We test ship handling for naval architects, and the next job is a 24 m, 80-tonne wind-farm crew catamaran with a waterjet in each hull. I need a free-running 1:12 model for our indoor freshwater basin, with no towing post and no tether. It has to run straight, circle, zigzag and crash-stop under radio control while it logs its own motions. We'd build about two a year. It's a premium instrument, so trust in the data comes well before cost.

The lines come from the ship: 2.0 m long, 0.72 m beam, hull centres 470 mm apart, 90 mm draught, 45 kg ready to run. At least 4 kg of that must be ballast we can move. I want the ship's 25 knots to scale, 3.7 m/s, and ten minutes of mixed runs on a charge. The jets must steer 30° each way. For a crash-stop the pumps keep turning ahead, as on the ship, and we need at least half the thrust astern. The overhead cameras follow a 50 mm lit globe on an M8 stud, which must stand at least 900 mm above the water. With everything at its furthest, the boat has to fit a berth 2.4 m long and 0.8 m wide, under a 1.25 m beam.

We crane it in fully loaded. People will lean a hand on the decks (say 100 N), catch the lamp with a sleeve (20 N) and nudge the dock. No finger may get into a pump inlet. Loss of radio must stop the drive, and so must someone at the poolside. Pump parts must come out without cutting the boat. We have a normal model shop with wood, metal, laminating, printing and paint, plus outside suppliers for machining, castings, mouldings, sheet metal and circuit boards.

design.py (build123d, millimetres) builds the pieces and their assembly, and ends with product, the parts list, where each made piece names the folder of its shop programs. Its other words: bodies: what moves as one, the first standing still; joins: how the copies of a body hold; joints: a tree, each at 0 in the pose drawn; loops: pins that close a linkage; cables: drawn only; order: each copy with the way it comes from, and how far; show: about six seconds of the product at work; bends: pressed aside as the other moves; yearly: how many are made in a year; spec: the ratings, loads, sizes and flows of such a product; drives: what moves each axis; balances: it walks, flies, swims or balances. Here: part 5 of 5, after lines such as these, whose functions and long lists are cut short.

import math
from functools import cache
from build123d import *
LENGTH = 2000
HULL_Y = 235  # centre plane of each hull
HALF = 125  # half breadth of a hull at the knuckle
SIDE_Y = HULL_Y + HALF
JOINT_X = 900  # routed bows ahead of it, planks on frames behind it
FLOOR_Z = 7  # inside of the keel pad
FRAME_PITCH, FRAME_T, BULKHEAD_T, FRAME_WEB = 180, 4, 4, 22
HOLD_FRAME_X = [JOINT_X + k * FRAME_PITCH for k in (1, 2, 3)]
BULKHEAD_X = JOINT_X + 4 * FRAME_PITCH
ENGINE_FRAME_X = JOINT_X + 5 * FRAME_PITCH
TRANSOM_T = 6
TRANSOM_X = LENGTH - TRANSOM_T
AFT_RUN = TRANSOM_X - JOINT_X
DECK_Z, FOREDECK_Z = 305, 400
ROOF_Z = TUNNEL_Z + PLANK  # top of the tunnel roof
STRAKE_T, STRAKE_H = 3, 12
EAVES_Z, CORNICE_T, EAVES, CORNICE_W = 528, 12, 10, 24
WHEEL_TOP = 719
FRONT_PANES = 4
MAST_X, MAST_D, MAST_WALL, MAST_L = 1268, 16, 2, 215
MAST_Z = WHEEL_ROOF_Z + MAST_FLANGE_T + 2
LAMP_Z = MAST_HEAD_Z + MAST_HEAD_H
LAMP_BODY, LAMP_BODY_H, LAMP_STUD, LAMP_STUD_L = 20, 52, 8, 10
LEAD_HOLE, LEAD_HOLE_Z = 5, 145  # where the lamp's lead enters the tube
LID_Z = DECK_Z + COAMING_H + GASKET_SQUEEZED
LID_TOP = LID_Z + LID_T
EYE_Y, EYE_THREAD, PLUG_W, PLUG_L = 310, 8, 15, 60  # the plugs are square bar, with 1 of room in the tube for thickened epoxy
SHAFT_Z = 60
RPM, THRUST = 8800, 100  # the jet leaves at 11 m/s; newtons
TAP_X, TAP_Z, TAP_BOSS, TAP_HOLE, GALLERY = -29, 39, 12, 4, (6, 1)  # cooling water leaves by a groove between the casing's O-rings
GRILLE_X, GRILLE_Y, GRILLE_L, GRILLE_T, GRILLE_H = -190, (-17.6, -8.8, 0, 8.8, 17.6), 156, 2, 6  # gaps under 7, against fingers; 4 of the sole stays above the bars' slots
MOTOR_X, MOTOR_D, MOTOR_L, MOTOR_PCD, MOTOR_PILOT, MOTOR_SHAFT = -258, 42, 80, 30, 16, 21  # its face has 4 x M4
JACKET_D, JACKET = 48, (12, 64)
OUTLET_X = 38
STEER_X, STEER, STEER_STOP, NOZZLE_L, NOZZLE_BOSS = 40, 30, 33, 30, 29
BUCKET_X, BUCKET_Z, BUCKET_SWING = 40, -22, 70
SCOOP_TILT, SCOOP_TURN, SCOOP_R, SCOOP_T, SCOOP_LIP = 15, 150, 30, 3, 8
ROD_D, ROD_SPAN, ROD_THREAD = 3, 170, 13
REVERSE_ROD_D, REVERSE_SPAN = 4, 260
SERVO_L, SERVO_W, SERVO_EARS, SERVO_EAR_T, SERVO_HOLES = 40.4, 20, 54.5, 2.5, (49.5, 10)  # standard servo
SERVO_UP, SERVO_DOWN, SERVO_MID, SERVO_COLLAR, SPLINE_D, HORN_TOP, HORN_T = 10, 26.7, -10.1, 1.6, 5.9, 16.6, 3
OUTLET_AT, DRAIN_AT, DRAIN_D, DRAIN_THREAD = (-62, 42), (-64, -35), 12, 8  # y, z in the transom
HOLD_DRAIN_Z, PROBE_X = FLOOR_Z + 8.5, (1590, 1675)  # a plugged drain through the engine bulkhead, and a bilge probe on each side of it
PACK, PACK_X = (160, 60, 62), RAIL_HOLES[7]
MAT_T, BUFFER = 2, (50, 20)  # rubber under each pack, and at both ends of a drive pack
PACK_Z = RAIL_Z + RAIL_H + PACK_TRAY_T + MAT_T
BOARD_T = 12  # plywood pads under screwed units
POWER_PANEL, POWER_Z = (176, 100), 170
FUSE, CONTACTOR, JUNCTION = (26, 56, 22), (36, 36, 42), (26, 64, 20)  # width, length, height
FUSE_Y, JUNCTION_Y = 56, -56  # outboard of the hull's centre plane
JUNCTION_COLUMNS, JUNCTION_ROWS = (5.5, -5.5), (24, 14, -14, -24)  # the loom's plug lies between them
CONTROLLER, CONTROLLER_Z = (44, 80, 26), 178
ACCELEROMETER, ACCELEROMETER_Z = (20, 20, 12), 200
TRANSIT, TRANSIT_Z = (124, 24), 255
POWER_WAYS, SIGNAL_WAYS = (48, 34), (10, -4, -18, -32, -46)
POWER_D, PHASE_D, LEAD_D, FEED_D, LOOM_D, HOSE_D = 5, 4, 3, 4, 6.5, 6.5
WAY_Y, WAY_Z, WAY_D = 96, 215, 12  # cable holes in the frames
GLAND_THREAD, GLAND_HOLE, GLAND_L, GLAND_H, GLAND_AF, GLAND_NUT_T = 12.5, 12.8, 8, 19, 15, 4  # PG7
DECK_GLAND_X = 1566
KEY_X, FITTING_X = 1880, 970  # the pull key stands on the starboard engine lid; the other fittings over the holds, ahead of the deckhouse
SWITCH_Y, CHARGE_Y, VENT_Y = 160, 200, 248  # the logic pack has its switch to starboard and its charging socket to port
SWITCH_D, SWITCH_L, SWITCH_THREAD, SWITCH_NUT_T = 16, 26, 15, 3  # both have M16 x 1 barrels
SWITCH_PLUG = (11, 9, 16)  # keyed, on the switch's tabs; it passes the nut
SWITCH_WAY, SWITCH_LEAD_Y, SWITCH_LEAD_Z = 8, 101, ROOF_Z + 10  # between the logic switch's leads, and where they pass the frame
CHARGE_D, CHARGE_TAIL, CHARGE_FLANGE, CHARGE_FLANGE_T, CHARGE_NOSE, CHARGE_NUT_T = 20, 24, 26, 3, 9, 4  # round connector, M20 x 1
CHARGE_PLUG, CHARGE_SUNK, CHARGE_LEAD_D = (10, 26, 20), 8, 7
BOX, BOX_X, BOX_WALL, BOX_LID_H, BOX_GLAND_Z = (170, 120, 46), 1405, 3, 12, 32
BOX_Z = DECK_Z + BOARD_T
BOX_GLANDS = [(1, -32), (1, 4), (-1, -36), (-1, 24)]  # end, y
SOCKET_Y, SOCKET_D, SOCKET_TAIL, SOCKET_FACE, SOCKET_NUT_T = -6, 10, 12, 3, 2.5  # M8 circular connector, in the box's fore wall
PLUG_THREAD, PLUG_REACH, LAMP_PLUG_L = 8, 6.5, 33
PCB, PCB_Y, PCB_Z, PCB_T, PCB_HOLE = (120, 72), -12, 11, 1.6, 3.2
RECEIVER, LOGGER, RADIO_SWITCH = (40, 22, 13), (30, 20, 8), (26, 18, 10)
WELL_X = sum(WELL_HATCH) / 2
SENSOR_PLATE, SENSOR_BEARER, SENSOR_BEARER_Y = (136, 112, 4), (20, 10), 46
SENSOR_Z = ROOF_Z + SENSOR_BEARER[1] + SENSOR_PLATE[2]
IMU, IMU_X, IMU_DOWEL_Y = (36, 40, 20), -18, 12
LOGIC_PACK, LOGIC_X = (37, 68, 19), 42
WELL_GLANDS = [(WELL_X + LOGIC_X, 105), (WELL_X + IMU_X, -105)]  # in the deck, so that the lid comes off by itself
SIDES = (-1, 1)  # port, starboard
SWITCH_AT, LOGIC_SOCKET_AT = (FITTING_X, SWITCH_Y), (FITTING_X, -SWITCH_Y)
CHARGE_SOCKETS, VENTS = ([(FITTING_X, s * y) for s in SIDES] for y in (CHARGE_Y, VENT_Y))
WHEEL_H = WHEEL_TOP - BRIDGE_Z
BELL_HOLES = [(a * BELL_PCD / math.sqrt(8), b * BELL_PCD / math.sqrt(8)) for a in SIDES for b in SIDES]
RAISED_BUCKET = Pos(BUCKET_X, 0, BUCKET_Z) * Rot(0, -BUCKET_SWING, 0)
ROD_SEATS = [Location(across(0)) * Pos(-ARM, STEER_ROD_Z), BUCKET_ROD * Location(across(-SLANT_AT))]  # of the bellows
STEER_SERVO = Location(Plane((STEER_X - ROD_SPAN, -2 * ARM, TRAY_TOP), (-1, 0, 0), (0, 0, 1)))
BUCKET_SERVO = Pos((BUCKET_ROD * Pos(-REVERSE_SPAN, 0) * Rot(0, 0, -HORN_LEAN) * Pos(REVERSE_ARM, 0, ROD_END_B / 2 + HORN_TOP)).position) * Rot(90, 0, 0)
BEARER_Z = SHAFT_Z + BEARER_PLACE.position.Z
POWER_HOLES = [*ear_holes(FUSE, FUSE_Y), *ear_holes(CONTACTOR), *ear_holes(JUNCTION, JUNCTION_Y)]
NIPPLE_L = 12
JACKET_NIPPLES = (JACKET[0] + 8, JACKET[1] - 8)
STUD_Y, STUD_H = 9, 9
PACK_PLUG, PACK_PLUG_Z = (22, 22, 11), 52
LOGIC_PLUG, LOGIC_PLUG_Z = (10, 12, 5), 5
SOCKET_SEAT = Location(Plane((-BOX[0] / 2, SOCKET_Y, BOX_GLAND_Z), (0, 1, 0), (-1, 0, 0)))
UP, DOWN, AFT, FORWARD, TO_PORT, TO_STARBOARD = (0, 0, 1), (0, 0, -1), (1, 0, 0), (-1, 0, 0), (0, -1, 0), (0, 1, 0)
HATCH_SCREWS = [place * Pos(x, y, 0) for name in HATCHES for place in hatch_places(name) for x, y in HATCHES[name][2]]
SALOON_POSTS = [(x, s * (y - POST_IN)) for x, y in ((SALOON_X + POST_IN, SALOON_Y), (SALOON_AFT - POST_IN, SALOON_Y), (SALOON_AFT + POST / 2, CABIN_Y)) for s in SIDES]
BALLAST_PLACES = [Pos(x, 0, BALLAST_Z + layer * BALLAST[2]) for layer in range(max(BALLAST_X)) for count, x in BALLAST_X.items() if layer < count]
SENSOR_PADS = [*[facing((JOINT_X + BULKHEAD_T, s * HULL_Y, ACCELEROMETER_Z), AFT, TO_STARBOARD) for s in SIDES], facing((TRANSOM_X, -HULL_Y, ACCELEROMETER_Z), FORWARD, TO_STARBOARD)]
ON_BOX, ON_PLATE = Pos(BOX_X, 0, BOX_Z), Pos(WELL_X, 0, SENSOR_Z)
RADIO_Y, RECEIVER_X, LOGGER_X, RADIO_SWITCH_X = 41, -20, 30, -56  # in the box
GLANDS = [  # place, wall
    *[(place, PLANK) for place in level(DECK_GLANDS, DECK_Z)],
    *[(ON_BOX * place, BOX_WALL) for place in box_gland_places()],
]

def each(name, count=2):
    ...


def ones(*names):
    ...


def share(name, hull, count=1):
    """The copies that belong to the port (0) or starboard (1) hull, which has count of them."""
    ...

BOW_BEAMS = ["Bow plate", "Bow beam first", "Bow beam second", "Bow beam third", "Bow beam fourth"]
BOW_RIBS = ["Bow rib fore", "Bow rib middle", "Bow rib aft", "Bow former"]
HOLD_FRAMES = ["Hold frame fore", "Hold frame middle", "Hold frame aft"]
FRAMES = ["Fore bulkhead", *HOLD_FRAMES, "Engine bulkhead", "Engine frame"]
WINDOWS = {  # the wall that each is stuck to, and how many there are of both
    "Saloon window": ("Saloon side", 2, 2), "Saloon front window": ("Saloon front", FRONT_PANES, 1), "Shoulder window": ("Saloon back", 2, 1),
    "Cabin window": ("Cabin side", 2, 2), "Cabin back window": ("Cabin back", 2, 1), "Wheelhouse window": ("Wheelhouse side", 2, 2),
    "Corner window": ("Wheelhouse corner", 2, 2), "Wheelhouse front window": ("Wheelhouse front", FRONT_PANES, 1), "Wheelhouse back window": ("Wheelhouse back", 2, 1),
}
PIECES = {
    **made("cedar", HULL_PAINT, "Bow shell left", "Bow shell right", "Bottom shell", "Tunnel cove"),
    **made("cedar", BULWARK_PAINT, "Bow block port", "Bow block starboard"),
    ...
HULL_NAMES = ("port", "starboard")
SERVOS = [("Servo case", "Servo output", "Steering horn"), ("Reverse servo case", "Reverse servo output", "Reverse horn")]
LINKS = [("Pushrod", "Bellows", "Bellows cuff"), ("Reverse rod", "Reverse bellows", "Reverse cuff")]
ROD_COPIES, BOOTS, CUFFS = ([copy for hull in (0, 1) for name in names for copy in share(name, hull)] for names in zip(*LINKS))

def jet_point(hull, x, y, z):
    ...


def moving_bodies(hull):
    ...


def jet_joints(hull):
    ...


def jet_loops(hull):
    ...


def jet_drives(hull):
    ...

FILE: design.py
# ---------------------------------------------------------------- joins; glue is epoxy, and contact adhesive for rubber and film
def joined(kind, copies, *others):
    """Each copy to its match in each of the other lists; both run from port to starboard."""
    return [[copy, other[k * len(other) // len(copies)], kind] for other in others for k, copy in enumerate(copies)]


def glued(copies, *others):
    return joined("glue", copies, *others)


def to_each(*names):
    """Single pieces that reach across both hulls."""
    return [[name + "-1"] for name in names]


JOINS = [
    *glued(each("Bow shell left"), each("Bow shell right")),
    *glued(each("Bow shell left"), *map(each, BOW_RIBS), *to_each("Fore bulkhead", *BOW_BEAMS)),
    *glued(each("Bow shell right"), *map(each, BOW_RIBS), *to_each("Fore bulkhead", *BOW_BEAMS)),
    *glued(each("Buoyancy block", 4), each("Bow rib aft")),
    *glued(each("Bow former"), ones("Fore bulkhead")),
    *glued(each("Bow dowel", 4), each("Bow former"), ones("Fore bulkhead")),
    *glued(["Bow shell right-1", "Bow shell left-2", *ones(*BOW_BEAMS)], ones("Tunnel arch")),
    *glued(each("Bottom shell"), each("Bow shell left"), each("Bow shell right"), each("Side plank"), each("Tunnel plank"), *to_each(*FRAMES, "Transom")),
    *glued(each("Chine batten", 4), each("Bottom shell")),
    *glued(each("Side plank"), each("Chine batten", 4)[::3], each("Knuckle batten"), *to_each(*FRAMES, "Transom")),
    *glued(each("Tunnel plank"), each("Chine batten", 4)[1:3], each("Tunnel stringer"), each("Tunnel cove"), *to_each(*FRAMES, "Transom")),
    *glued(each("Sheer strake"), each("Knuckle batten"), *to_each(FRAMES[0], "Transom")),
    *glued(each("Backing strake"), each("Sheer strake"), each("Knuckle batten"), each("Deck clamp"), ones("Bulwark port", "Bulwark starboard"), *to_each(FRAMES[0], *FRAMES[3:], "Transom", "Main deck", "Stern bulwark")),
    *glued(each("Deck clamp"), each("Knuckle batten"), *to_each(*FRAMES, "Transom")),
    *glued([*each("Tunnel stringer"), *each("Tunnel cove"), *ones(*FRAMES, "Transom"), *each("Crossbeam", 3), *each("Beam packer"), *each("Sensor bearer")], ones("Tunnel roof")),
    *glued(each("Crossbeam", 3), ["Beam packer-1", "Engine bulkhead-1", "Beam packer-2"]),
    *glued(each("Beam packer"), ones("Fore bulkhead", "Transom"), ones("Main deck")),
    *glued(each("Lifting plug", 4), each("Crossbeam", 3)[::2]),
    *glued([*each("Insert pad"), *each("House plug")], each("Crossbeam")),
    *glued([*ones(*FRAMES, "Transom"), *each("Crossbeam", 3), *each("Deck clamp"), *each("Insert pad")], ones("Main deck")),
    *glued([*each("Hold coaming"), *each("Engine coaming"), *each("Knee", 3), *ones("Well coaming", "Box pad")], ones("Main deck")),
    *glued(ones(*BOW_BEAMS, "Fore bulkhead", "Bow block port", "Bow block starboard"), ones("Foredeck")),
    *glued(ones("Bulwark port", "Bulwark starboard"), each("Sheer strake"), ["Bow shell left-1", "Bow shell right-2"], ones("Bow block port", "Bow block starboard"), *to_each("Foredeck", "Fore bulkhead", "Stern bulwark", *BOW_BEAMS[1:])),
    *glued(each("Knee", 3), ones("Stern bulwark")),
    *glued(ones("Upper strake port", "Upper strake starboard"), ones("Bulwark port", "Bulwark starboard")),
    *glued(each("Lower strake"), each("Sheer strake")),
    *glued(ones("Stern strake", "Bow fender"), ones("Transom", "Bow plate")),
    *glued([*each("Hold gasket"), *each("Engine gasket"), "Well gasket-1"], [*each("Hold coaming"), *each("Engine coaming"), "Well coaming-1"]),
    *glued([*each("Saloon post", 6), *each("Cabin post")], [*each("Saloon side") * 2, *each("Cabin side") * 2], ones("Saloon front", "Saloon back", "Saloon back", "Cabin back")),
    *glued([*each("Saloon side"), *each("Cabin side"), *each("Saloon brow"), *ones("Saloon front", "Saloon back", "Cabin back", "Lower roof")], ones("Lower cornice")),
    *glued(each("House cleat", 4), ones("Saloon front", "Saloon back"), each("Saloon side") * 2),
    *glued(each("Wheelhouse post"), each("Wheelhouse side"), ones("Wheelhouse back")),
    *glued(each("Front post"), each("Wheelhouse corner"), ones("Wheelhouse front")),
    *glued(each("Side post"), each("Wheelhouse corner"), each("Wheelhouse side")),
    *glued([*each("Wheelhouse side"), *each("Wheelhouse post"), "Wheelhouse back-1"], *to_each("Lower roof", "Upper cornice")),
    *glued(ones("Upper roof"), ones("Upper cornice")),
    *[join for name, (wall, count, walls) in WINDOWS.items() for join in glued(each(name, count), each(wall, walls))],
    *glued(each("Intake duct"), each("Bottom shell"), ones("Transom")),
    *glued(each("Hose barb"), each("Intake duct")),
    *glued(each("Guard bar", 2 * len(GRILLE_Y)), each("Intake duct")),
    *glued(each("Bilge probe", 4), each("Bottom shell")),
    *glued(each("Motor cradle"), each("Bottom shell")),
    *glued(each("Servo bearer"), *to_each("Engine frame", "Transom")),
    *glued([*each("Bellows spigot"), *each("Reverse spigot"), *each("Water outlet"), "Sensor pad-3"], ones("Transom")),
    *glued(each("Drain bush", 4), ones("Transom", "Engine bulkhead") * 2),
    *joined("snap", [*each("Bellows"), *each("Reverse bellows")], [*each("Bellows spigot"), *each("Reverse spigot")]),
    *joined("tie", each("Bellows tie", 4), BOOTS),
    *joined("press", CUFFS, ROD_COPIES),
    *joined("tie", each("Rod tie", 4), CUFFS),
    *glued(each("Ballast rail", 4), *to_each(*HOLD_FRAMES)),
    *glued([*each("Power panel"), *each("Controller pad"), *each("Cable transit")], ones("Engine bulkhead")),
    *glued(each("Sensor pad"), ones("Fore bulkhead")),
    *glued(ones("Receiver", "Logger", "Radio switch"), ones("Control box")),  # by double-sided tape
    *glued([*each("Pack mat"), *ones("Logic mat", "Lead bush")], [*each("Battery tray"), *ones("Sensor plate", "Mast tube")]),
    *glued(each("Pack buffer", 4), each("Battery tray")),
    *joined("press", each("Tail bush"), each("Stator")),
    *glued(each("Pivot bush", 4), each("Stator")),
    *glued(each("Bucket bush", 4), each("Reverse bucket")),
    # The knurled inserts are melted in with a hot tip
    *joined("press", each("Housing insert", 8), each("Intake duct")),
    *joined("press", each("Tray insert", 6), each("Intake duct")),
    *joined("press", each("Flange insert", 8), each("Intake duct")),
    *joined("press", each("Pivot insert", 4), each("Steering nozzle")),
    *joined("press", each("Link insert", 4), ["Steering nozzle-1", "Reverse bucket-1", "Steering nozzle-2", "Reverse bucket-2"]),
    *joined("press", each("Lip seal"), each("Bearing housing")),  # its rubber rim is 0.2 over size as sold
    *joined("press", each("Drive pin"), each("Pump shaft")),
    *joined("press", ones("Sensor dowel", "Diamond pin"), ones("Sensor plate")),
    *joined("clamp", each("Coupling hub", 4), ["Pump shaft-1", "Motor rotor-1", "Pump shaft-2", "Motor rotor-2"]),
    *joined("tie", [*each("Pack strap", 4), "Logic strap-1"], [*sorted(each("Drive pack") * 2), "Logic pack-1"]),  # closed by hook and loop
]


# ---------------------------------------------------------------- order of assembly
def put(copies, way=None, travel=0):
    return {"put": copies, **({"from": list(way), "travel": travel} if way else {})}


def put_along(copies, *moves):
    return {"put": copies, "path": [list(move) for move in moves]}


def group(name, *steps):
    return {"group": name, "steps": list(steps)}


def from_both_sides(copies, travel, inward=False):
    """A port and a starboard copy, each from its own side, or from the middle."""
    return [put([copy], (0, -s if inward else s, 0), travel) for copy, s in zip(copies, SIDES)]


def bow_steps(hull):
    own = lambda name, count=1: share(name, hull, count)
    ribs = [copy for name in BOW_RIBS for copy in own(name)]
    name = HULL_NAMES[hull] + " bow"
    inside = [put(own("Bow shell left")), put(ribs, TO_STARBOARD, 2 * HALF), put(own("Buoyancy block", 2), TO_STARBOARD, 2 * HALF)]
    return [group(name, *inside, put(own("Bow shell right"), TO_STARBOARD, 2 * HALF)), put(["@" + name], FORWARD, 40)]


def by_hatch(copies, *moves):
    """In through a hatch: the moves lead from its place to where it rises clear."""
    return put_along(copies, *moves, (0, 0, DECK_Z))


def duct_steps(hull):
    own, name = lambda name, count=1: share(name, hull, count), HULL_NAMES[hull] + " duct"
    inserts = [put(own("Housing insert", 4), FORWARD, 10), put(own("Flange insert", 4), AFT, 12), put([*own("Tray insert", 3), *own("Hose barb")], UP, 12), put(own("Guard bar", len(GRILLE_Y)), DOWN, 12)]
    return [group(name, put(own("Intake duct")), *inserts), put(["@" + name], UP, DECK_Z)]


def bearer_steps(hull):
    name = HULL_NAMES[hull] + " servo bearer"
    return [group(name, put(share("Servo bearer", hull)), put(share("Bearer insert", hull, 2), TO_PORT, 15)), put(["@" + name], AFT, 30)]


def pump_steps(hull):
    """Bearing housing and motor go in through the engine hatch, shaft and casing through the transom; they come out the same ways."""
    own = lambda name, count=1: share(name, hull, count)
    name = lambda text: f"{HULL_NAMES[hull]} {text}"
    use = lambda text: ["@" + name(text)]
    rings, hubs = [list(both) for both in zip(own("Bearing inner ring", 2), own("Bearing outer ring", 2))], own("Coupling hub", 2)
    return [
        group(
            name("bearing housing"), put(own("Bearing housing")), put(own("Housing O-ring"), AFT, 10), put(own("Lip seal"), AFT, 10),
            put(rings[1], FORWARD, 25), put(rings[0], FORWARD, 25), put(own("Bore circlip"), FORWARD, 25),
        ),
        by_hatch(use("bearing housing"), (-40, 0, 0)), put(own("Housing screw", 4), FORWARD, 40),
        group(name("rotor"), put(own("Pump shaft")), put(own("Drive pin"), TO_PORT, 20), put(own("Impeller"), AFT, 50), put(own("Impeller washer"), AFT, 25), put(own("Impeller nut"), AFT, 25)),
        put(use("rotor"), AFT, 240), put(own("Shaft circlip"), FORWARD, 25),
        group(name("casing"), put(own("Impeller casing")), put(own("Spigot O-ring"), FORWARD, 10), put(own("Casing O-ring"), FORWARD, 65)),
        put(use("casing"), AFT, 80),
        group(name("stator"), put(own("Stator")), put(own("Tail bush"), FORWARD, 20), put(own("Pivot bush", 2)[:1], UP, 5), put(own("Pivot bush", 2)[1:], DOWN, 5)),
        put(use("stator"), AFT, 50), put(own("Flange screw", 4), AFT, 30), by_hatch([*hubs, *own("Coupling spider")], (-20, 0, 0)),
        group(name("cradle"), put(own("Motor cradle")), put(own("Cradle insert", 2), UP, 15)), put(use("cradle"), UP, LID_Z),
        group(name("motor"), put(own("Motor bell")), put([*own("Motor case"), *own("Motor rotor")], FORWARD, 30), put(own("Motor screw", 4), AFT, 45)),
        by_hatch(use("motor"), (-35, 0, 0), (0, 0, 70), (38, 0, 0)), *[by_hatch([screw], (-12, 0, 0), (0, y, 0)) for screw, (y, _) in zip(own("Bell screw", 4), BELL_HOLES)],
        put(own("Cradle cap"), UP, DECK_Z), put(own("Cap washer", 2), UP, DECK_Z), put(own("Cap screw", 2), UP, DECK_Z),
    ]


def jet_steps(hull):
    own = lambda name, count=1: share(name, hull, count)
    name = lambda text: f"{HULL_NAMES[hull]} {text}"
    use = lambda text: ["@" + name(text)]
    inserts, pivots, screws = own("Pivot insert", 2), own("Pivot screw", 2), own("Link screw", 4)
    ends = [list(end) for end in zip(own("Rod end", 4), own("Rod end ball", 4))]
    nuts, servos = own("Jam nut", 4), [[copy for piece in servo for copy in own(piece)] for servo in SERVOS]
    outward = [Plane(seat).z_dir for seat in ROD_SEATS]
    steps = [
        put(own("Drain plug", 2)[:1], AFT, 12), *[by_hatch(own(boot) + own(end), way * -105) for (_, boot, end), way in zip(LINKS, outward)], {"put": own("Bellows tie", 2), "in_place": "tied"},
        group(name("steering servo"), put(own("Servo tray")), put(servos[0], UP, 35), put(own("Servo screw", 8)[:4], UP, 10)),
        by_hatch(use("steering servo"), (-10, 0, 0)), put(own("Tray screw", 3), UP, 10),
        group(name("reverse servo"), put(own("Servo plate")), put(servos[1], TO_PORT, 35), put(own("Servo screw", 8)[4:], TO_PORT, 10)),
        by_hatch(use("reverse servo"), (0, -40, 0)), put(own("Bearer screw", 2), TO_PORT, 15),
    ]
    for k, (link, span) in enumerate((("nozzle rod", ROD_SPAN), ("bucket rod", REVERSE_SPAN))):
        steps += [
            group(name(link), put(own(LINKS[k][0])), put([nuts[2 * k + 1]], outward[k], 15), put(ends[2 * k + 1], outward[k], 12)),
            put(use(link), outward[k], span), put([nuts[2 * k]], -outward[k], 15), put(ends[2 * k], -outward[k], 12),
        ]
    return [
        *steps, {"put": own("Rod tie", 2), "in_place": "tied"},
        group(name("nozzle"), put(own("Steering nozzle")), put(inserts[:1], DOWN, 10), put([inserts[1], own("Link insert", 2)[0]], UP, 10)),
        put(use("nozzle"), AFT, 30), put(pivots[:1], DOWN, 16), put(pivots[1:], UP, 16), put(screws[:2], UP, 12),
        group(name("bucket"), put(own("Reverse bucket")), *from_both_sides(own("Bucket bush", 2), 8, inward=True), put(own("Link insert", 2)[1:], TO_STARBOARD, 10)),
        put(use("bucket"), AFT, 70), *from_both_sides(own("Bucket screw", 2), 32),
        *[put_along([copy], (0, -s * 10, 0), (0, 0, -3), (0, 0, -40)) for piece in ("Bucket washer", "Bucket nut") for copy, s in zip(own(piece, 2), SIDES)],
        put(screws[2:3], TO_PORT, 12), put(screws[3:], TO_STARBOARD, 12),
    ]


def fit_out_steps(hull):
    own = lambda name, count=1: share(name, hull, count)
    pad_name = HULL_NAMES[hull] + " controller"
    screws = [copy for name in ("Medium ballast screw", "Ballast screw") for copy in own(name, 2)]
    return [
        *[by_hatch(own(name), (-100, -SIDES[hull] * out, 0)) for name, out in (("Fuse holder", FUSE_Y), ("Junction block", JUNCTION_Y), ("Contactor", 0))],
        by_hatch(own("Panel screw", len(POWER_HOLES)), (-100, 0, 0)),
        group(pad_name, put(own("Controller pad")), put(own("Speed controller"), AFT, 10), put(own("Controller screw", 2), AFT, 15)),
        by_hatch(["@" + pad_name], (50, 0, 0)), by_hatch(own("Cable transit"), (50, 0, 0)),
        *[put([copy], UP, DECK_Z) for copy in own("Ballast block", len(BALLAST_PLACES))], put(screws, UP, 65),
        put(own("Battery tray"), UP, DECK_Z), put(own("Battery tray screw", 4), UP, 15), put(own("Pack mat"), UP, 30), put(own("Pack buffer", 2), UP, 30),
        put([*own("Drive pack"), *own("Pack plug"), *own("Charge plug")], UP, DECK_Z), {"put": own("Pack strap", 2), "in_place": "threaded"},
    ]


def sensor_steps(k):
    way, name = tuple(Plane(SENSOR_PADS[k]).z_dir), f"accelerometer {k + 1}"
    parts = group(name, put([each("Sensor pad", 3)[k]]), put([each("Accelerometer", 3)[k]], way, 10), put(each("Accelerometer screw", 6)[2 * k :][:2], way, 15))
    return [parts, by_hatch(["@" + name], Vector(way) * 135)]


GLAND_COPIES, GLAND_NUTS = each("Cable gland", len(GLANDS)), each("Gland nut", len(GLANDS))
POSTS = [*each("Saloon post", len(SALOON_POSTS)), *each("Cabin post")]
HULL_STEPS = [
    put(each("Bottom shell")), put(each("Chine batten", 4), UP, 20), *duct_steps(0), *duct_steps(1),
    group("engine bulkhead", put(ones("Engine bulkhead")), put(each("Drain bush", 4)[1::2], AFT, 10), put(each("Drain plug", 4)[1::2], AFT, 12)),
    put(["@engine bulkhead"], UP, DECK_Z), put(ones(*[name for name in FRAMES if name != "Engine bulkhead"]), UP, DECK_Z), *bearer_steps(0), *bearer_steps(1),
    *from_both_sides(each("Tunnel stringer"), 20, inward=True), put(ones("Tunnel roof"), FORWARD, AFT_RUN + 10),
    *from_both_sides(each("Tunnel plank"), 20, inward=True), *from_both_sides(each("Tunnel cove"), 40, inward=True),
    *[step for name in ("Knuckle batten", "Deck clamp", "Backing strake", "Side plank", "Sheer strake") for step in from_both_sides(each(name), 20)],
    group("transom", put(ones("Transom")), put([*each("Bellows spigot"), *each("Drain bush", 4)[::2]], AFT, 20), put([*each("Reverse spigot"), *each("Water outlet")], FORWARD, 10)),
    put(["@transom"], AFT, 90), put([*each("Beam packer"), *each("Sensor bearer"), *each("Ballast rail", 4)], UP, DECK_Z), put(each("Power panel"), UP, DECK_Z),
    *[
        step for k, plugs in enumerate((share("Lifting plug", 0, 2), each("House plug"), share("Lifting plug", 1, 2)), 1)
        for step in (group(f"crossbeam {k}", put([f"Crossbeam-{k}"]), *from_both_sides(plugs, PLUG_L + 5)), put([f"@crossbeam {k}"], UP, 120))
    ],
    put(each("Insert pad"), UP, 120), put(each("Bow dowel", 4), FORWARD, 25),
    *bow_steps(0), *bow_steps(1), put(ones("Tunnel arch"), DOWN, 120), put(ones(*BOW_BEAMS), UP, 120),
    put(ones("Main deck"), UP, 120), put(ones("Foredeck"), UP, 120), *from_both_sides(ones("Bulwark port", "Bulwark starboard"), 20),
    put([*ones("Bow block port", "Bow block starboard"), *each("Knee", 3)], UP, 100), put(ones("Stern bulwark"), AFT, 40),
    {
        **put([*each("Hold coaming"), *each("Engine coaming"), *ones("Well coaming", "Box pad")], UP, 100),
        "then": "plug the ducts and spigots; fair the empty hull and sheathe it in glass, which laps over the ends of the guard bars; float it to find leaks; paint it, with the lands of strakes and fender masked",
    },
]

DECK_STEPS = [
    *from_both_sides(ones("Upper strake port", "Upper strake starboard"), 10), *from_both_sides(each("Lower strake"), 10),
    put(ones("Stern strake"), AFT, 10), put(ones("Bow fender"), FORWARD, 10), put([*each("Lifting eye"), *each("House insert")], UP, 120), put_along(each("Lifting eye", 4)[2:], (0, 0, 30), (-20, 0, 0), (0, 0, 90)),
    put(each("Hatch insert", len(HATCH_SCREWS)), UP, 15), put(ones("Logic switch", "Logic button", "Switch plug"), UP, 120),
    put([*GLAND_COPIES[:4], *each("Charge socket"), *each("Hold vent"), "Logic socket-1"], UP, 120),
    *[by_hatch([nut], (0, 0, -45), (85, math.copysign(HULL_Y, y) - y, 0)) for nut, (_, y) in zip([*each("Vent nut"), *each("Charge nut"), "Switch nut-2", "Socket nut-2"], [*VENTS, *CHARGE_SOCKETS, SWITCH_AT, LOGIC_SOCKET_AT])],
    by_hatch(GLAND_NUTS[:2], (0, 0, -10), (-70, 0, 0)), *[by_hatch([nut], (0, 0, -5.5), (0, -y, 0)) for nut, (_, y) in zip(GLAND_NUTS[2:], WELL_GLANDS)],
    put([*each("Charge cap"), "Logic cap-1"], UP, 120),
]
CONTROL_STEPS = [
    group(
        "sensor plate", put(ones("Sensor plate")), put(ones("Sensor dowel", "Diamond pin", "Logic mat"), UP, 10), put(ones("Inertial unit"), UP, 10), put(["Logic pack-1", *each("Logic plug")], UP, 10),
        put(each("Inertial unit screw"), UP, 10), {"put": ones("Logic strap"), "in_place": "threaded"},
    ),
    put(["@sensor plate"], UP, 50), put(each("Plate screw", 4), UP, 15),
    group(
        "control box", put(ones("Control box")), put(ones("Control board", "Receiver", "Logger", "Radio switch"), UP, 50), put(each("Board screw", 4), UP, 10),
        put(GLAND_COPIES[4:6], AFT, 12), put(GLAND_NUTS[4:6], FORWARD, 10), put(GLAND_COPIES[6:], FORWARD, 12), put(GLAND_NUTS[6:], AFT, 10),
        put(ones("Lamp socket"), FORWARD, 15), put(ones("Socket nut"), AFT, 12),
    ),
    put(["@control box"], UP, 20), put(each("Box screw", 4), UP, 15), put(ones("Control box lid"), UP, 20), put(each("Lid screw", 4), UP, 30),
    put([*each("Hold gasket"), *each("Engine gasket"), "Well gasket-1"], UP, 100), put(each("Hatch spacer", len(HATCH_SCREWS)), UP, 15),
    group("key lid", put(ones("Key lid")), put(ones("Key switch", "Pull key", "Key plug"), UP, 50), put(ones("Switch nut"), DOWN, 45)), put(["@key lid"], UP, 120),
    put([*each("Hold lid"), *ones("Engine lid", "Well lid")], UP, 100), put(each("Hatch screw", len(HATCH_SCREWS)), UP, 25), put(ones("Lamp plug"), FORWARD, 10),
]
DECKHOUSE = group(
    "deckhouse",
    put(ones("Lower cornice")), put(ones("Saloon front", "Saloon back", "Cabin back"), DOWN, 20),
    put([*each("Saloon side"), *each("Cabin side")], DOWN, EAVES_Z - DECK_Z), put(POSTS, DOWN, EAVES_Z - DECK_Z),
    put(each("House cleat"), FORWARD, 10), put(each("House cleat", 4)[2:], AFT, 10), put(ones("Lower roof"), UP, 10),
    put(ones("Wheelhouse back"), UP, 10), put(each("Wheelhouse side"), UP, WHEEL_H + 5), put(each("Wheelhouse post"), UP, WHEEL_H + 5),
    *from_both_sides(each("Side post"), 20, inward=True), *from_both_sides(each("Wheelhouse corner"), 10), *from_both_sides(each("Front post"), 20, inward=True),
    put(ones("Wheelhouse front"), FORWARD, 10), put(ones("Upper cornice"), UP, 10), put(ones("Upper roof"), UP, 10),
    *[step for name in ("Saloon brow", "Saloon window", "Cabin window", "Wheelhouse window", "Corner window") for step in from_both_sides(each(name), 5)],
    put([*each("Saloon front window", FRONT_PANES), *each("Wheelhouse front window", FRONT_PANES)], FORWARD, 5),
    put([*each("Shoulder window"), *each("Cabin back window"), *each("Wheelhouse back window")], AFT, 5),
    put(ones("Mast foot"), UP, 10), put(each("Mast screw", 3), UP, 15), put(ones("Mast tube"), UP, 50), put(ones("Mast head"), UP, 30),
    put([*each("Mast set screw"), "Lead bush-1"], AFT, 10), put(ones("Lamp holder", "Lamp globe"), UP, 15),
)
ORDER = [  # the hull is closed, sheathed and painted while it is empty; all machinery then goes in through hatches and transom
    *HULL_STEPS, *DECK_STEPS, *[step for k in range(len(SENSOR_PADS)) for step in sensor_steps(k)],
    by_hatch(each("Bilge probe", 4)[::2], (-90, 0, 0)), put(each("Bilge probe", 4)[1::2], UP, LID_Z),
    *[step for steps in (pump_steps, jet_steps, fit_out_steps) for hull in (0, 1) for step in steps(hull)],
    *CONTROL_STEPS, DECKHOUSE, put(["@deckhouse"], UP, 120), put_along(each("House screw"), (0, 0, 130), (-60, 0, 0)), put_along(each("House screw", 4)[2:], (0, 0, 110), (60, 0, 0)),
]


def cable(d, colour, *route):
    """Each place on the route is a point and the way that the cable runs there."""
    return {"d": d, "finish": colour, "through": [["hull", list(point), list(Vector(way).normalized())] for point, way in route]}


PANEL_FACE = BULKHEAD_X - BOARD_T
CONTROLLER_FACE = BULKHEAD_X + BULKHEAD_T + BOARD_T
BOARD_TOP = BOX_Z + PCB_Z + PCB_T
BOX_SOCKETS = [(44, -18), (44, 16), (-46, -20), (-44, 20), (-46, 2)]  # on the board, behind each gland and the lamp's socket
RADIO_SOCKETS = [(RECEIVER_X, 30), (LOGGER_X, 30), (RADIO_SWITCH_X + 18, 30)]


def on_board(k, aside=0):
    u, v = BOX_SOCKETS[k]
    return (BOX_X + u + aside, PCB_Y + v, BOARD_TOP), DOWN


def through_gland(k, lift=0):
    end, y = BOX_GLANDS[k]
    return [((BOX_X + end * (BOX[0] / 2 + out), y, BOX_Z + BOX_GLAND_Z + lift), (-end, 0, 0)) for out in (GLAND_H + 2, -GLAND_L)]


def hull_cables(hull):
    s = SIDES[hull]
    at = lambda x, out, z: (x, s * (HULL_Y + out), z)
    jet = lambda x, y, z: jet_point(hull, x, y, z)
    way = lambda x, out, z: (x, s * out, z)
    transit = lambda out, heading: [(at(BULKHEAD_X + BULKHEAD_T / 2 + k * heading[0] * BULKHEAD_T, out, TRANSIT_Z), heading) for k in (-1, 1)]
    plug_x = PANEL_FACE - JUNCTION[2] - 5
    plug = lambda column, row: (at(plug_x, JUNCTION_Y + JUNCTION_COLUMNS[column], POWER_Z + JUNCTION_ROWS[row]), AFT)
    fuse_x, stud_x, pack_x, pack_z = PANEL_FACE - FUSE[2] / 2, PANEL_FACE - CONTACTOR[2] - 6, PACK_X + (PACK[0] + PACK_PLUG[0]) / 2, PACK_Z + PACK_PLUG_Z
    unit_x, unit_top, unit_foot = CONTROLLER_FACE + CONTROLLER[2] / 2, CONTROLLER_Z + CONTROLLER[1] / 2, CONTROLLER_Z - CONTROLLER[1] / 2
    motor_back, barb_x, nipple_z = MOTOR_X - MOTOR_L, CONTROLLER_FACE + CONTROLLER[2] + NIPPLE_L, JACKET_D / 2 + NIPPLE_L - 0.5
    servo_lead = lambda servo: (jet(*(servo * Pos(SERVO_MID + SERVO_L / 2, 0, 6 - SERVO_DOWN)).position), Plane(servo).x_dir)
    behind_bearer = [(jet(BUCKET_SERVO.position.X + dx, y, z - SHAFT_Z), heading) for dx, y, z, heading in ((23.5, WAY_Y - 3.5, (BEARER_Z + WAY_Z) / 2, (0, 0.4, -1)), (10, WAY_Y, WAY_Z, FORWARD), (-85, WAY_Y, WAY_Z, FORWARD))]

    def to_junction(k):
        """Forward through the transit, and round to a plug."""
        out, (column, row) = SIGNAL_WAYS[k], ((0, 1), (0, 2), (0, 0), (1, 0), (1, 1))[k]
        return [*transit(out, FORWARD), (at(plug_x - 45 + 4 * k, (out + JUNCTION_Y) / 2 - 10, 220), way(0, -0.3, -1)), plug(column, row)]

    def controller_feed(out, terminal):
        return [*transit(out, AFT), (at(unit_x + 12, out - 10, TRANSIT_Z - 6), way(0.4, -1, -0.6)), (at(unit_x + 6, terminal, unit_top), DOWN)]

    last = [(at(TRANSOM_X - BOARD_T - 6, 0, ACCELEROMETER_Z + ACCELEROMETER[1] / 2), UP), (at(ENGINE_FRAME_X + 110, -30, TRANSIT_Z - 5), way(-1, -0.2, 0))]
    key = [(at(KEY_X, 0, LID_TOP - SWITCH_L - SWITCH_PLUG[2]), DOWN), (at(KEY_X + 20, 0, 250), AFT), (at(KEY_X + 55, -20, 250), TO_PORT), (at(KEY_X + 20, -42, 250), FORWARD)]  # slack to lift the lid
    charge = [(at(FITTING_X + 35, 20, WAY_Z + 15), way(0.5, 1, -0.3)), *[(at(x + dx, WAY_Y, WAY_Z), AFT) for x in HOLD_FRAME_X[:2] for dx in (-5, 9)], (at(PACK_X - 15, 40, WAY_Z - 20), way(0.6, -1, -0.6))]
    gland = [(at(DECK_GLAND_X, JUNCTION_Y, z), UP) for z in (DECK_Z - GLAND_L - 2, DECK_Z + GLAND_H + 2)]
    return [
        cable(POWER_D, "red rubber", (at(pack_x, 5, pack_z), AFT), (at(fuse_x - 45, FUSE_Y - 8, pack_z + 5), way(1, 0.3, 0)), (at(fuse_x, FUSE_Y, POWER_Z - FUSE[1] / 2), UP)),
        cable(POWER_D, "red rubber", (at(fuse_x, FUSE_Y, POWER_Z + FUSE[1] / 2), UP), (at((fuse_x + stud_x) / 2, (FUSE_Y + STUD_Y) / 2, POWER_Z + 56), way(-0.8, -1, 0)), (at(stud_x, STUD_Y, POWER_Z + 2.5), DOWN)),
        cable(POWER_D, "red rubber", (at(stud_x, -STUD_Y, POWER_Z + 2.5), UP), (at(stud_x + 4, 12, TRANSIT_Z - 12), way(0.3, 1, 0.8)), *controller_feed(POWER_WAYS[0], 17)),
        cable(POWER_D, "black rubber", (at(pack_x, -5, pack_z), AFT), (at(stud_x - 35, 20, POWER_Z), UP), (at(stud_x + 15, POWER_WAYS[1] - 6, TRANSIT_Z - 8), way(1, 0.1, 0.4)), *controller_feed(POWER_WAYS[1], 5)),
        *[cable(PHASE_D, colour, (at(unit_x - 6, out, unit_foot), DOWN), (at(unit_x - 6, out, SHAFT_Z + 29), DOWN), (at(LENGTH + motor_back, out, SHAFT_Z + 12), AFT)) for out, colour in ((-8, "blue rubber"), (0, "yellow rubber"), (8, "orange rubber"))],
        cable(LEAD_D, "grey rubber", (at(unit_x - 9, 16, unit_foot), DOWN), (at(unit_x - 9, 16, SHAFT_Z + 20), DOWN), (at(LENGTH + motor_back, 15, SHAFT_Z), AFT)),
        cable(FEED_D, "grey rubber", (at(unit_x + 4, -6, unit_top), UP), *to_junction(0)),
        cable(FEED_D, "grey rubber", servo_lead(STEER_SERVO), (jet(-198, -42, 25), (-1, 0, 0.6)), (at(unit_x + 70, SIGNAL_WAYS[1] - 15 * s, TRANSIT_Z - 30), (-0.8, 0, 1)), *to_junction(1)),
        cable(FEED_D, "grey rubber", servo_lead(BUCKET_SERVO), *behind_bearer, (at(unit_x + 35, SIGNAL_WAYS[2], TRANSIT_Z), FORWARD), *to_junction(2)),
        cable(LEAD_D, "grey rubber", (at(PROBE_X[1], -12, FLOOR_Z + 6), way(0, -1, 0)), (at(PROBE_X[1] - 10, -55, SHAFT_Z), UP), (at(unit_x + 8, -50, unit_top), UP), *to_junction(3)),
        cable(LEAD_D, "grey rubber", (at(PROBE_X[0] - 7, 0, FLOOR_Z + 6), FORWARD), (at(plug_x - 35, -15, SHAFT_Z), way(0, -0.3, 1)), (at(plug_x - 28, JUNCTION_Y - 4, POWER_Z - 50), UP), plug(1, 3)),
        cable(LEAD_D, "grey rubber", *(last, key)[hull], (at(ENGINE_FRAME_X, SIGNAL_WAYS[4], TRANSIT_Z), FORWARD), *to_junction(4)),
        cable(LEAD_D, "grey rubber", (at(stud_x + 20, 0, POWER_Z - CONTACTOR[1] / 2), DOWN), (at(stud_x + 2, -24, POWER_Z - 44), way(-0.8, -1, 0)), (at(plug_x - 32, -44, POWER_Z - 30), way(0, -0.2, 1)), plug(0, 3)),
        cable(LEAD_D, "grey rubber", (at(JOINT_X + BULKHEAD_T + BOARD_T + 6, 0, ACCELEROMETER_Z + ACCELEROMETER[1] / 2), UP), (at(JOINT_X + 80, -60, WAY_Z + 20), way(1, -0.7, -0.2)), *[(at(x + dx, -WAY_Y, WAY_Z), AFT) for x in HOLD_FRAME_X for dx in (-5, 9)], plug(1, 2)),
        cable(LOOM_D, "black rubber", (at(plug_x, JUNCTION_Y, POWER_Z), FORWARD), (at(plug_x - 32, JUNCTION_Y - 8, POWER_Z + 45), UP), *gland, (at(DECK_GLAND_X, JUNCTION_Y - 36, DECK_Z + 58), way(0, -1, 0)), ((DECK_GLAND_X - 10, BOX_GLANDS[hull][1] + s * 45, DECK_Z + 50), way(-0.2, -1, 0)), *through_gland(hull), on_board(hull)),
        cable(CHARGE_LEAD_D, "black rubber", ((*CHARGE_SOCKETS[hull], DECK_Z - CHARGE_TAIL), DOWN), *charge, (at(PACK_X, 0, PACK_Z + PACK[2] - CHARGE_SUNK + CHARGE_PLUG[2]), DOWN)),
        cable(HOSE_D, "#9cc4e4 rubber", (jet(TAP_X, 0, TAP_Z + 18), UP), (jet(TAP_X - 60, 0, 110), (-1, 0, 0.3)), (at(barb_x, 0, unit_top - 10), FORWARD)),
        cable(HOSE_D, "#9cc4e4 rubber", (at(barb_x, 0, unit_foot + 10), AFT), (jet(MOTOR_X - JACKET_NIPPLES[0], 0, nipple_z), DOWN)),
        cable(HOSE_D, "#9cc4e4 rubber", (jet(MOTOR_X - JACKET_NIPPLES[1], 0, nipple_z), UP), (jet(MOTOR_X - 30, -36, 66), (1, -0.8, 0)), (jet(-198, OUTLET_AT[0], 62), AFT), (jet(-TRANSOM_T - 18, *OUTLET_AT), AFT)),
    ]


def off_plate(k, start, height, aside=0):
    """From a unit in the well to the edge of the sensor plate; aside: the place in a twin lead."""
    x, y = WELL_GLANDS[k]
    return [((x + aside, math.copysign(out, y), z), (0, y, 0)) for out, z in ((start, height), (SENSOR_PLATE[1] / 2 + 2, SENSOR_Z + 3))]


def up_to_box(k, gland, aside=0, way=None):
    """From under the deck, up through a gland beside the well and into the control box."""
    x, y = WELL_GLANDS[k]
    way = Vector(way or (0, y, 0)).normalized()
    rising = [((x + aside, y, z), UP) for z in (DECK_Z - GLAND_L, DECK_Z + GLAND_H + 2)]
    return [(Vector(x + aside, y, ROOF_Z + 3) - 15 * way, way), *rising, ((x + 25, y, BOX_Z + BOX_GLAND_Z - aside), AFT), *through_gland(gland, -aside)]


def logic_leads():
    """Plus goes to the board by way of the switch. The twin lead's glands have two-hole seals"""
    half = LEAD_D / 2
    from_pack = lambda aside: off_plate(0, (LOGIC_PACK[1] + LOGIC_PLUG[1]) / 2, SENSOR_Z + MAT_T + LOGIC_PLUG_Z, aside)
    lane = lambda y: [((x, y, SWITCH_LEAD_Z), FORWARD) for x in (WELL_X - 10, HOLD_FRAME_X[0] - 10)]
    rising = lambda x, y, z: [((x + 50, y - math.copysign(20, y), SWITCH_LEAD_Z - 5), (-1, math.copysign(1, y), -0.7)), ((x + 16, y, z - 15), FORWARD), ((x, y, z), UP)]
    to_switch = lambda s: [*lane(SWITCH_LEAD_Y + s * SWITCH_WAY / 2), *rising(FITTING_X, SWITCH_Y + s * 2.5, DECK_Z - SWITCH_L - SWITCH_PLUG[2])]
    balance = [((WELL_X + LOGIC_X, -out, SENSOR_Z + z), TO_PORT) for out, z in (((LOGIC_PACK[1] + LOGIC_PLUG[1]) / 2, MAT_T + LOGIC_PLUG_Z), (SENSOR_PLATE[1] / 2 + 2, 3))]
    under_lead = ((WELL_X + IMU_X, -66, ROOF_Z + 4), FORWARD)
    return [
        cable(LEAD_D, "grey rubber", *balance, ((WELL_X + LOGIC_X - 20, -76, SWITCH_LEAD_Z), FORWARD), under_lead, ((HOLD_FRAME_X[0] + 12, -SWITCH_LEAD_Y, SWITCH_LEAD_Z), FORWARD), *lane(-SWITCH_LEAD_Y)[1:], *rising(*LOGIC_SOCKET_AT, DECK_Z - SOCKET_TAIL)),
        cable(LEAD_D, "red rubber", *from_pack(-half), *to_switch(-1)),
        cable(LEAD_D, "red rubber", *[(point, -Vector(way)) for point, way in to_switch(1)[::-1]], *up_to_box(0, 3, -half, AFT), on_board(3, half)),
        cable(LEAD_D, "black rubber", *from_pack(half), *up_to_box(0, 3, half), on_board(3, -half)),
    ]


def lamp_leads():
    """The slack in the deckhouse lets it be lifted until the plug is in reach."""
    hole_z, skin = MAST_Z + LEAD_HOLE_Z, MAST_X + MAST_D / 2
    at_socket = lambda out: (tuple((ON_BOX * SOCKET_SEAT * Pos(0, 0, out)).position), AFT)
    outside = [((MAST_X + LAMP_BODY / 2, 0, LAMP_Z + 20), AFT), ((skin + 14, 0, LAMP_Z + 8), DOWN), ((skin + 13, 0, hole_z + 12), DOWN), ((skin + 1, 0, hole_z), FORWARD), ((skin - 2, 0, hole_z), FORWARD)]
    inside = [((skin - 12, 0, hole_z - 10), DOWN), ((MAST_X, 0, MAST_Z + 20), DOWN), ((MAST_X, 0, WHEEL_TOP - 10), DOWN)]
    slack = [((MAST_X - 15 * k, y, WHEEL_TOP - 80 * k), DOWN) for k, y in enumerate((100, -100, 100, SOCKET_Y), 1)]
    return [cable(LEAD_D, "black rubber", *outside, *inside, *slack, at_socket(SOCKET_FACE + LAMP_PLUG_L - PLUG_REACH)), cable(LEAD_D, "black rubber", at_socket(-SOCKET_TAIL), on_board(4))]


def radio_lead(x, height, socket):
    return cable(2, "grey rubber", ((BOX_X + x, RADIO_Y, BOX_Z + BOX_WALL + height), UP), ((BOX_X + x, RADIO_Y - 12, BOX_Z + 30), TO_PORT), ((BOX_X + socket[0], PCB_Y + socket[1], BOARD_TOP), DOWN))


def stop_channel():
    """From a channel of its own on the receiver to the radio switch."""
    top = lambda x, height: (BOX_X + x, RADIO_Y + 5, BOX_Z + BOX_WALL + height)
    return cable(2, "grey rubber", (top(RECEIVER_X - 12, RECEIVER[2]), UP), (top(RADIO_SWITCH_X + 14, RECEIVER[2] + 10), FORWARD), (top(RADIO_SWITCH_X + 4, RADIO_SWITCH[2]), DOWN))


def helm(steering, reverse, turns, seconds):
    move = {f"{side} {joint}": value for side in HULL_NAMES for joint, value in (("steering", steering), ("reverse", reverse), ("impeller", 360 * turns))}
    return {"move": move, "seconds": seconds}


product = {
    "name": "Free-running catamaran test model",
    "yearly": 2,
    "pieces": PIECES,
    "bodies": {"hull": ["Bottom shell-1"], **moving_bodies(0), **moving_bodies(1)},
    "joins": JOINS,
    "joints": [*jet_joints(0), *jet_joints(1)],
    "loops": [*jet_loops(0), *jet_loops(1)],
    "drives": [*jet_drives(0), *jet_drives(1)],
    "bends": [list(both) for others in (ROD_COPIES, CUFFS, each("Rod tie", 4)) for both in zip(BOOTS, others)],
    "balances": True,  # it floats
    # Drive rails, one in each hull: a 6-cell pack, 22.2 V, 50 A (80 A peak), through an 80 A fuse and a 100 A contactor, in 6 mm2 wire, to the speed controller.
    #   Motor: three phases and the Hall sensors' lead go to that controller, whose lead to the junction block brings the throttle and takes back speed, volts and amps.
    # Servo rails, one in each hull: the speed controller's own supply, 7.4 V, limited to 8 A, on two 0.75 mm2 cores of that lead to the junction block (8 A).
    #   Servos: stalled, 2 A for steering and 3.5 A for reverse, on four-core leads (plus and minus of 0.5 mm2, pulse, angle) with keyed plugs. Only their pulses and angles run in the hull's loom.
    # Logic rail: the 2-cell pack, 7.4 V, 0.9 A (2 A fuse), through the switch ahead of the deckhouse to the board, whose step-down converter (5 V, 1 A)
    #   gives 0.4 A to its processor, the receiver, radio switch, logger, sensors and mast lamp, and loses 0.15 W.
    #   Looms: 18 cores of 0.14 mm2, with 0.5 A at most on one. Accelerometers and bilge probes (the two of a hull share an input) come by them.
    #   The board reads both shaft speeds, and holds them; it logs these, the packs' volts and amps and the angles of nozzles and buckets.
    #   Inertial unit, receiver, radio switch, logger and mast lamp: each has a lead to its own socket on the board. The radio switch's plug, with 7.4 V, latches and fits no other.
    # Charging, with the pull key off and the boat shut: each pack has a capped socket on deck. A drive pack's takes 10 A on two pairs of poles, behind the pack's 15 A fuse,
    #   with seven balance taps and the thermistor; the logic pack's takes 2 A on its three balance poles. Each hold has a vent.
    # Stop circuit: three in series with both contactor coils (chopped to 6 V, 0.4 A): the pull key on the after deck; the radio switch, which a channel of the
    #   receiver holds shut with no program between, and which opens on loss of signal; and the board's transistor.
    #   Any one cuts both motors and all servos; logging goes on. There are no brakes and no fans.
    # Cooling water: from a tap behind each impeller through speed controller and motor jacket to the transom.
    # Signal leads and looms have several cores. Each hose runs on over its barb and has a cable tie there; the transits are slit, and closed with silicone
    "cables": [
        *hull_cables(0), *hull_cables(1), *lamp_leads(), *logic_leads(),
        cable(LEAD_D, "grey rubber", *off_plate(1, IMU[1] / 2, SENSOR_Z + 4), *up_to_box(1, 2), on_board(2)),
        radio_lead(RECEIVER_X, RECEIVER[2], RADIO_SOCKETS[0]), radio_lead(LOGGER_X, LOGGER[2], RADIO_SOCKETS[1]),
        radio_lead(RADIO_SWITCH_X, RADIO_SWITCH[2], RADIO_SOCKETS[2]), stop_channel(),
    ],
    "order": ORDER,
    "show": [helm(0, 0, 2, 0.8), helm(STEER, 0, 4, 1), helm(-STEER, 0, 7, 1.5), helm(0, 0, 9, 0.9), helm(0, BUCKET_SWING, 11, 1), helm(0, 0, 13, 1)],
    "spec": {
        "size": [None, 2 * (SIDE_Y + STRAKE_T), None],
        "grams": 45000,  # an estimate: an 80 t ship at 1:12
        "volts": 22.2,
        "flows": [{"of": "water", "bar": 0.6, "in": jet_point(hull, -200, GRILLE_Y[3] / 2, 10 - SHAFT_Z), "out": jet_point(hull, OUTLET_X - 3, 0, 0), "bore": 6} for hull in (0, 1)],
        "loads": [
            {"on": "Impeller-1", "newtons": THRUST, "way": FORWARD}, {"on": "Steering nozzle-1", "newtons": THRUST / 2, "way": TO_PORT},
            {"on": "Reverse bucket-1", "newtons": 1.8 * THRUST, "way": list(Plane(RAISED_BUCKET * Rot(0, -SCOOP_TILT, 0)).x_dir)},
            {"joint": "port reverse", "newton_metres": 2.6},  # the jet's greatest moment on the bucket, 1.8 N m, with a margin
            {"on": "Lifting eye-1", "newtons": 160, "way": UP},  # a fore sling's share of the boat
        ],
    },
}
